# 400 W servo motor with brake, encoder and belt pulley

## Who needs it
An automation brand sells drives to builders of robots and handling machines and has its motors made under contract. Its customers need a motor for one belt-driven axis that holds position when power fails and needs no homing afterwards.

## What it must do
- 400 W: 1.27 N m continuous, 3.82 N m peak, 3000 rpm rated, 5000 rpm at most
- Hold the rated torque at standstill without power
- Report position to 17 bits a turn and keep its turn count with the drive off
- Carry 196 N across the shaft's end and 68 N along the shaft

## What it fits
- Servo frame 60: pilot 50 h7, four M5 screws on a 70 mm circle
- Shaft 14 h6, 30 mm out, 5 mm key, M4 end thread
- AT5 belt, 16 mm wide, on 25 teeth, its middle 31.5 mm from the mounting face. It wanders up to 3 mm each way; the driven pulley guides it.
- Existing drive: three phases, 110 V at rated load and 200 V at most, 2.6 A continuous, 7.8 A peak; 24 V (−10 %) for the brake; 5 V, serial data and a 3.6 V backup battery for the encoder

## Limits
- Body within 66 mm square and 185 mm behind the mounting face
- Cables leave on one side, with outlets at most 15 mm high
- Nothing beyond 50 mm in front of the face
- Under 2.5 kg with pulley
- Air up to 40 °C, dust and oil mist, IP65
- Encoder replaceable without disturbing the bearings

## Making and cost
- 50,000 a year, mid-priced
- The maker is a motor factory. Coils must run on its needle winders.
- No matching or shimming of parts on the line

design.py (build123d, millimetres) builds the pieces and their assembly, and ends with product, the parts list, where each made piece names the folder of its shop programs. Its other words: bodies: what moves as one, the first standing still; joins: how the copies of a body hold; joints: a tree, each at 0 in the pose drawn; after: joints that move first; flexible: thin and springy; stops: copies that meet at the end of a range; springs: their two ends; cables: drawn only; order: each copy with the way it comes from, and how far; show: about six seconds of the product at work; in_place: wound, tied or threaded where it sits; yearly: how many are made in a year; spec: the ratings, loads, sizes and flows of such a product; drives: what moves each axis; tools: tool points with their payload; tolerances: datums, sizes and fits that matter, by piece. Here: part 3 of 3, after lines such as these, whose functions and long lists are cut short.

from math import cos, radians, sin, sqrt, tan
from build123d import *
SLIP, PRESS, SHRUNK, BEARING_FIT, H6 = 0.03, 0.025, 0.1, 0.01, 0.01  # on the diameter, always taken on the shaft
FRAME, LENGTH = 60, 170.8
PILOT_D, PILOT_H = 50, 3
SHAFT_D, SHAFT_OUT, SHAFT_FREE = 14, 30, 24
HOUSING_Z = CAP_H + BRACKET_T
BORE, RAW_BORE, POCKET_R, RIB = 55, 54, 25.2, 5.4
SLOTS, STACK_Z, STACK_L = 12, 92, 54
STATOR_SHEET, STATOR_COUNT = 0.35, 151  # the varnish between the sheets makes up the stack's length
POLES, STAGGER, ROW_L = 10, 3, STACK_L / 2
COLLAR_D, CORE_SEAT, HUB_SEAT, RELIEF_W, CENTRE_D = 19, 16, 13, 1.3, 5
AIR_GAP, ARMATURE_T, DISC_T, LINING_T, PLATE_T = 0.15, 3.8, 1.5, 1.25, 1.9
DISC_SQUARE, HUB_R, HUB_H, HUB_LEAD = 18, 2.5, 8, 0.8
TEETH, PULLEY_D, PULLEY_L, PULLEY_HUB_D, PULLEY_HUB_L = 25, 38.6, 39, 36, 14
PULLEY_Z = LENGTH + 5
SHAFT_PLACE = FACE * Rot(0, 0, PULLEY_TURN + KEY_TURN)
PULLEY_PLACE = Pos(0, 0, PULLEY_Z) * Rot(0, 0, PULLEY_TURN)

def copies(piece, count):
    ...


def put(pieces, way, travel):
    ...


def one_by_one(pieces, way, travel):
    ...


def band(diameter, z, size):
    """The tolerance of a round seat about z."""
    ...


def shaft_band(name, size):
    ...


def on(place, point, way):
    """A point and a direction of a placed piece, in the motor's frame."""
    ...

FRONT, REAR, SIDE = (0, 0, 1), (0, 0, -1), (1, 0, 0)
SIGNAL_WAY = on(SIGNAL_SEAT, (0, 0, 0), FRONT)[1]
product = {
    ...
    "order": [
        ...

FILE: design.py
        # The square hub enters the disc on the bench, in view and with no press, while 24 V on the brake's socket leave the disc free.
        # Only then is the rear bearing pressed on, by both its rings.
        {"group": "cartridge", "steps": [
            {"put": ["@rotor"]},
            put("@rear", REAR, 55),
            put(["Rear bearing outer ring-1", "Rear bearing inner ring-1"], REAR, 20),
            put("Bearing retainer-1", REAR, 10),
            put(copies("Retainer screw", 3), REAR, 15)]},
        {"group": "front", "steps": [{"put": ["Flange-1"]}, put(["O-ring-1", "Front dowel-1", "Wave washer-1"], REAR, 15)]},
        {"group": "seal", "steps": [{"put": ["Seal cover-1"]}, put("Shaft seal-1", FRONT, 10), put("Cover O-ring-1", REAR, 5)]},
        {"group": "support", "steps": [{"put": ["Encoder support-1"]}, put(copies("Board dowel", 2), REAR, 5)]},
        # The disc is centred by its tracks, under a camera, to the hub's bore before the glue is cured.
        {"group": "code disc", "steps": [{"put": ["Encoder hub-1"]}, put("Code disc-1", REAR, 5), put("Count magnet-1", REAR, 5)]},
        {"group": "board", "steps": [{"put": ["Encoder board-1"]}, put(["Encoder sensor-1", "Turn counter-1"], FRONT, 5), put("Board socket-1", REAR, 5)]},
        {"put": ["Housing-1"]},
        put("@stator", FRONT, 89),
        put("@cartridge", REAR, 164),
        put(copies("Bracket screw", 4), REAR, 20),
        put(["Front bearing outer ring-1", "Front bearing inner ring-1"], FRONT, 50),
        put("@front", FRONT, 50),
        put(copies("Flange screw", 4), FRONT, 20),
        put("@seal", FRONT, 35),
        put(copies("Seal cover screw", 3), FRONT, 15),
        put("@support", REAR, 15),
        put(copies("Support screw", 3), REAR, 25),
        put("@code disc", REAR, 25),
        put("Encoder hub screw-1", REAR, 25),
        # The running motor then teaches the encoder its eccentricity and the magnets' angle.
        put("@board", REAR, 10),
        put(copies("Board screw", 3), REAR, 10),
        put("Board plug-1", SIDE, 15),
        put("Encoder cap-1", REAR, 30),
        put(copies("Cap screw", 4), REAR, 50),
        *one_by_one(["Signal bush-1", "Signal gasket-1"], SIGNAL_WAY, 8),
        *one_by_one(["Signal grommet-1", "Signal cable tie-1"], SIGNAL_WAY, 15),
        put("Signal cover-1", SIGNAL_WAY, 15),
        put(copies("Sealing washer", 6)[4:], SIGNAL_WAY, 10),
        put(copies("Signal cover screw", 2), SIGNAL_WAY, 20),
        *one_by_one(["Power gasket-1", "Phase plug-1", "Brake plug-1"], SIDE, 15),
        *one_by_one(["Earth lug-1", "Earth washer-1"], SIDE, 5),
        put("Earth screw-1", SIDE, 10),
        *one_by_one(["Power grommet-1", "Power cable tie-1"], SIDE, 15),
        put("Power cover-1", SIDE, 15),
        put(copies("Sealing washer", 4), SIDE, 10),
        put(copies("Power cover screw", 4), SIDE, 20),
        put(["Power plug-1", "Signal plug-1"], FRONT, 20),
        put("Label-1", (0, -1, 0), 5),
        put("Key-1", on(SHAFT_PLACE, (0, 0, 0), SIDE)[1], 10),
        put("Pulley-1", FRONT, 30),
        put("Clamp screw-1", on(PULLEY_PLACE, (0, 0, 0), (0, 1, 0))[1], 30),
        put("Set screw-1", on(SHAFT_PLACE, (0, 0, 0), SIDE)[1], 12),
    ],
    "show": [{"move": {"brake": AIR_GAP}, "seconds": 0.3}, {"move": {"shaft": 180}, "seconds": 1}, {"move": {"shaft": -90}, "seconds": 1.2},
             {"move": {"shaft": 1080}, "seconds": 3.2}, {"move": {"brake": 0}, "seconds": 0.3}],
    # The press fits carry the torque, and the stator's stays tight in the hot housing. Shaft end and pilot keep to 14 h6 and 50 h7.
    "tolerances": {
        "Housing": {"features": [band(BORE, STACK_Z + STACK_L / 2 - HOUSING_Z, "JS6")]},
        "Stator lamination": {"features": [band(BORE + SHRUNK, STATOR_SHEET / 2, [-0.04, 0.04])]},
        "Shaft": {"features": [shaft_band("core", "js6"), shaft_band("brake hub", "js6"), shaft_band("output", [H6 - 0.011, H6])]},
        "Rotor core": {"features": [band(CORE_SEAT, ROW_L / 2, "H6")]},
        "Brake hub": {"features": [band(HUB_SEAT, HUB_H / 2, "H6")]},
        "Flange": {"features": [band(PILOT_D - H6, PILOT_H / 2, [H6 - 0.025, H6])]},
    },
    "spec": {
        "grams": 2060 + 225,  # the motor, and the pulley as estimated
        "volts": 110, "watts": 400,
        "work": [{"drive": "brake", "by": "motor", "out": "brake", "travel": AIR_GAP, "rated": 290}],
        "mates": [["Flange-1", "PCD 70"], ["Shaft-1", "M4"]],
        # with the flange bolted to its machine
        "loads": [{"on": "Pulley-1", "newtons": 196, "way": [0, 1, 0], "at": [0, 0, LENGTH + SHAFT_OUT]}, {"on": "Pulley-1", "newtons": 68, "way": [0, 0, -1], "at": [0, 0, PULLEY_Z + PULLEY_L]},
                  {"joint": "shaft", "newton_metres": 3.82}],
    },
}
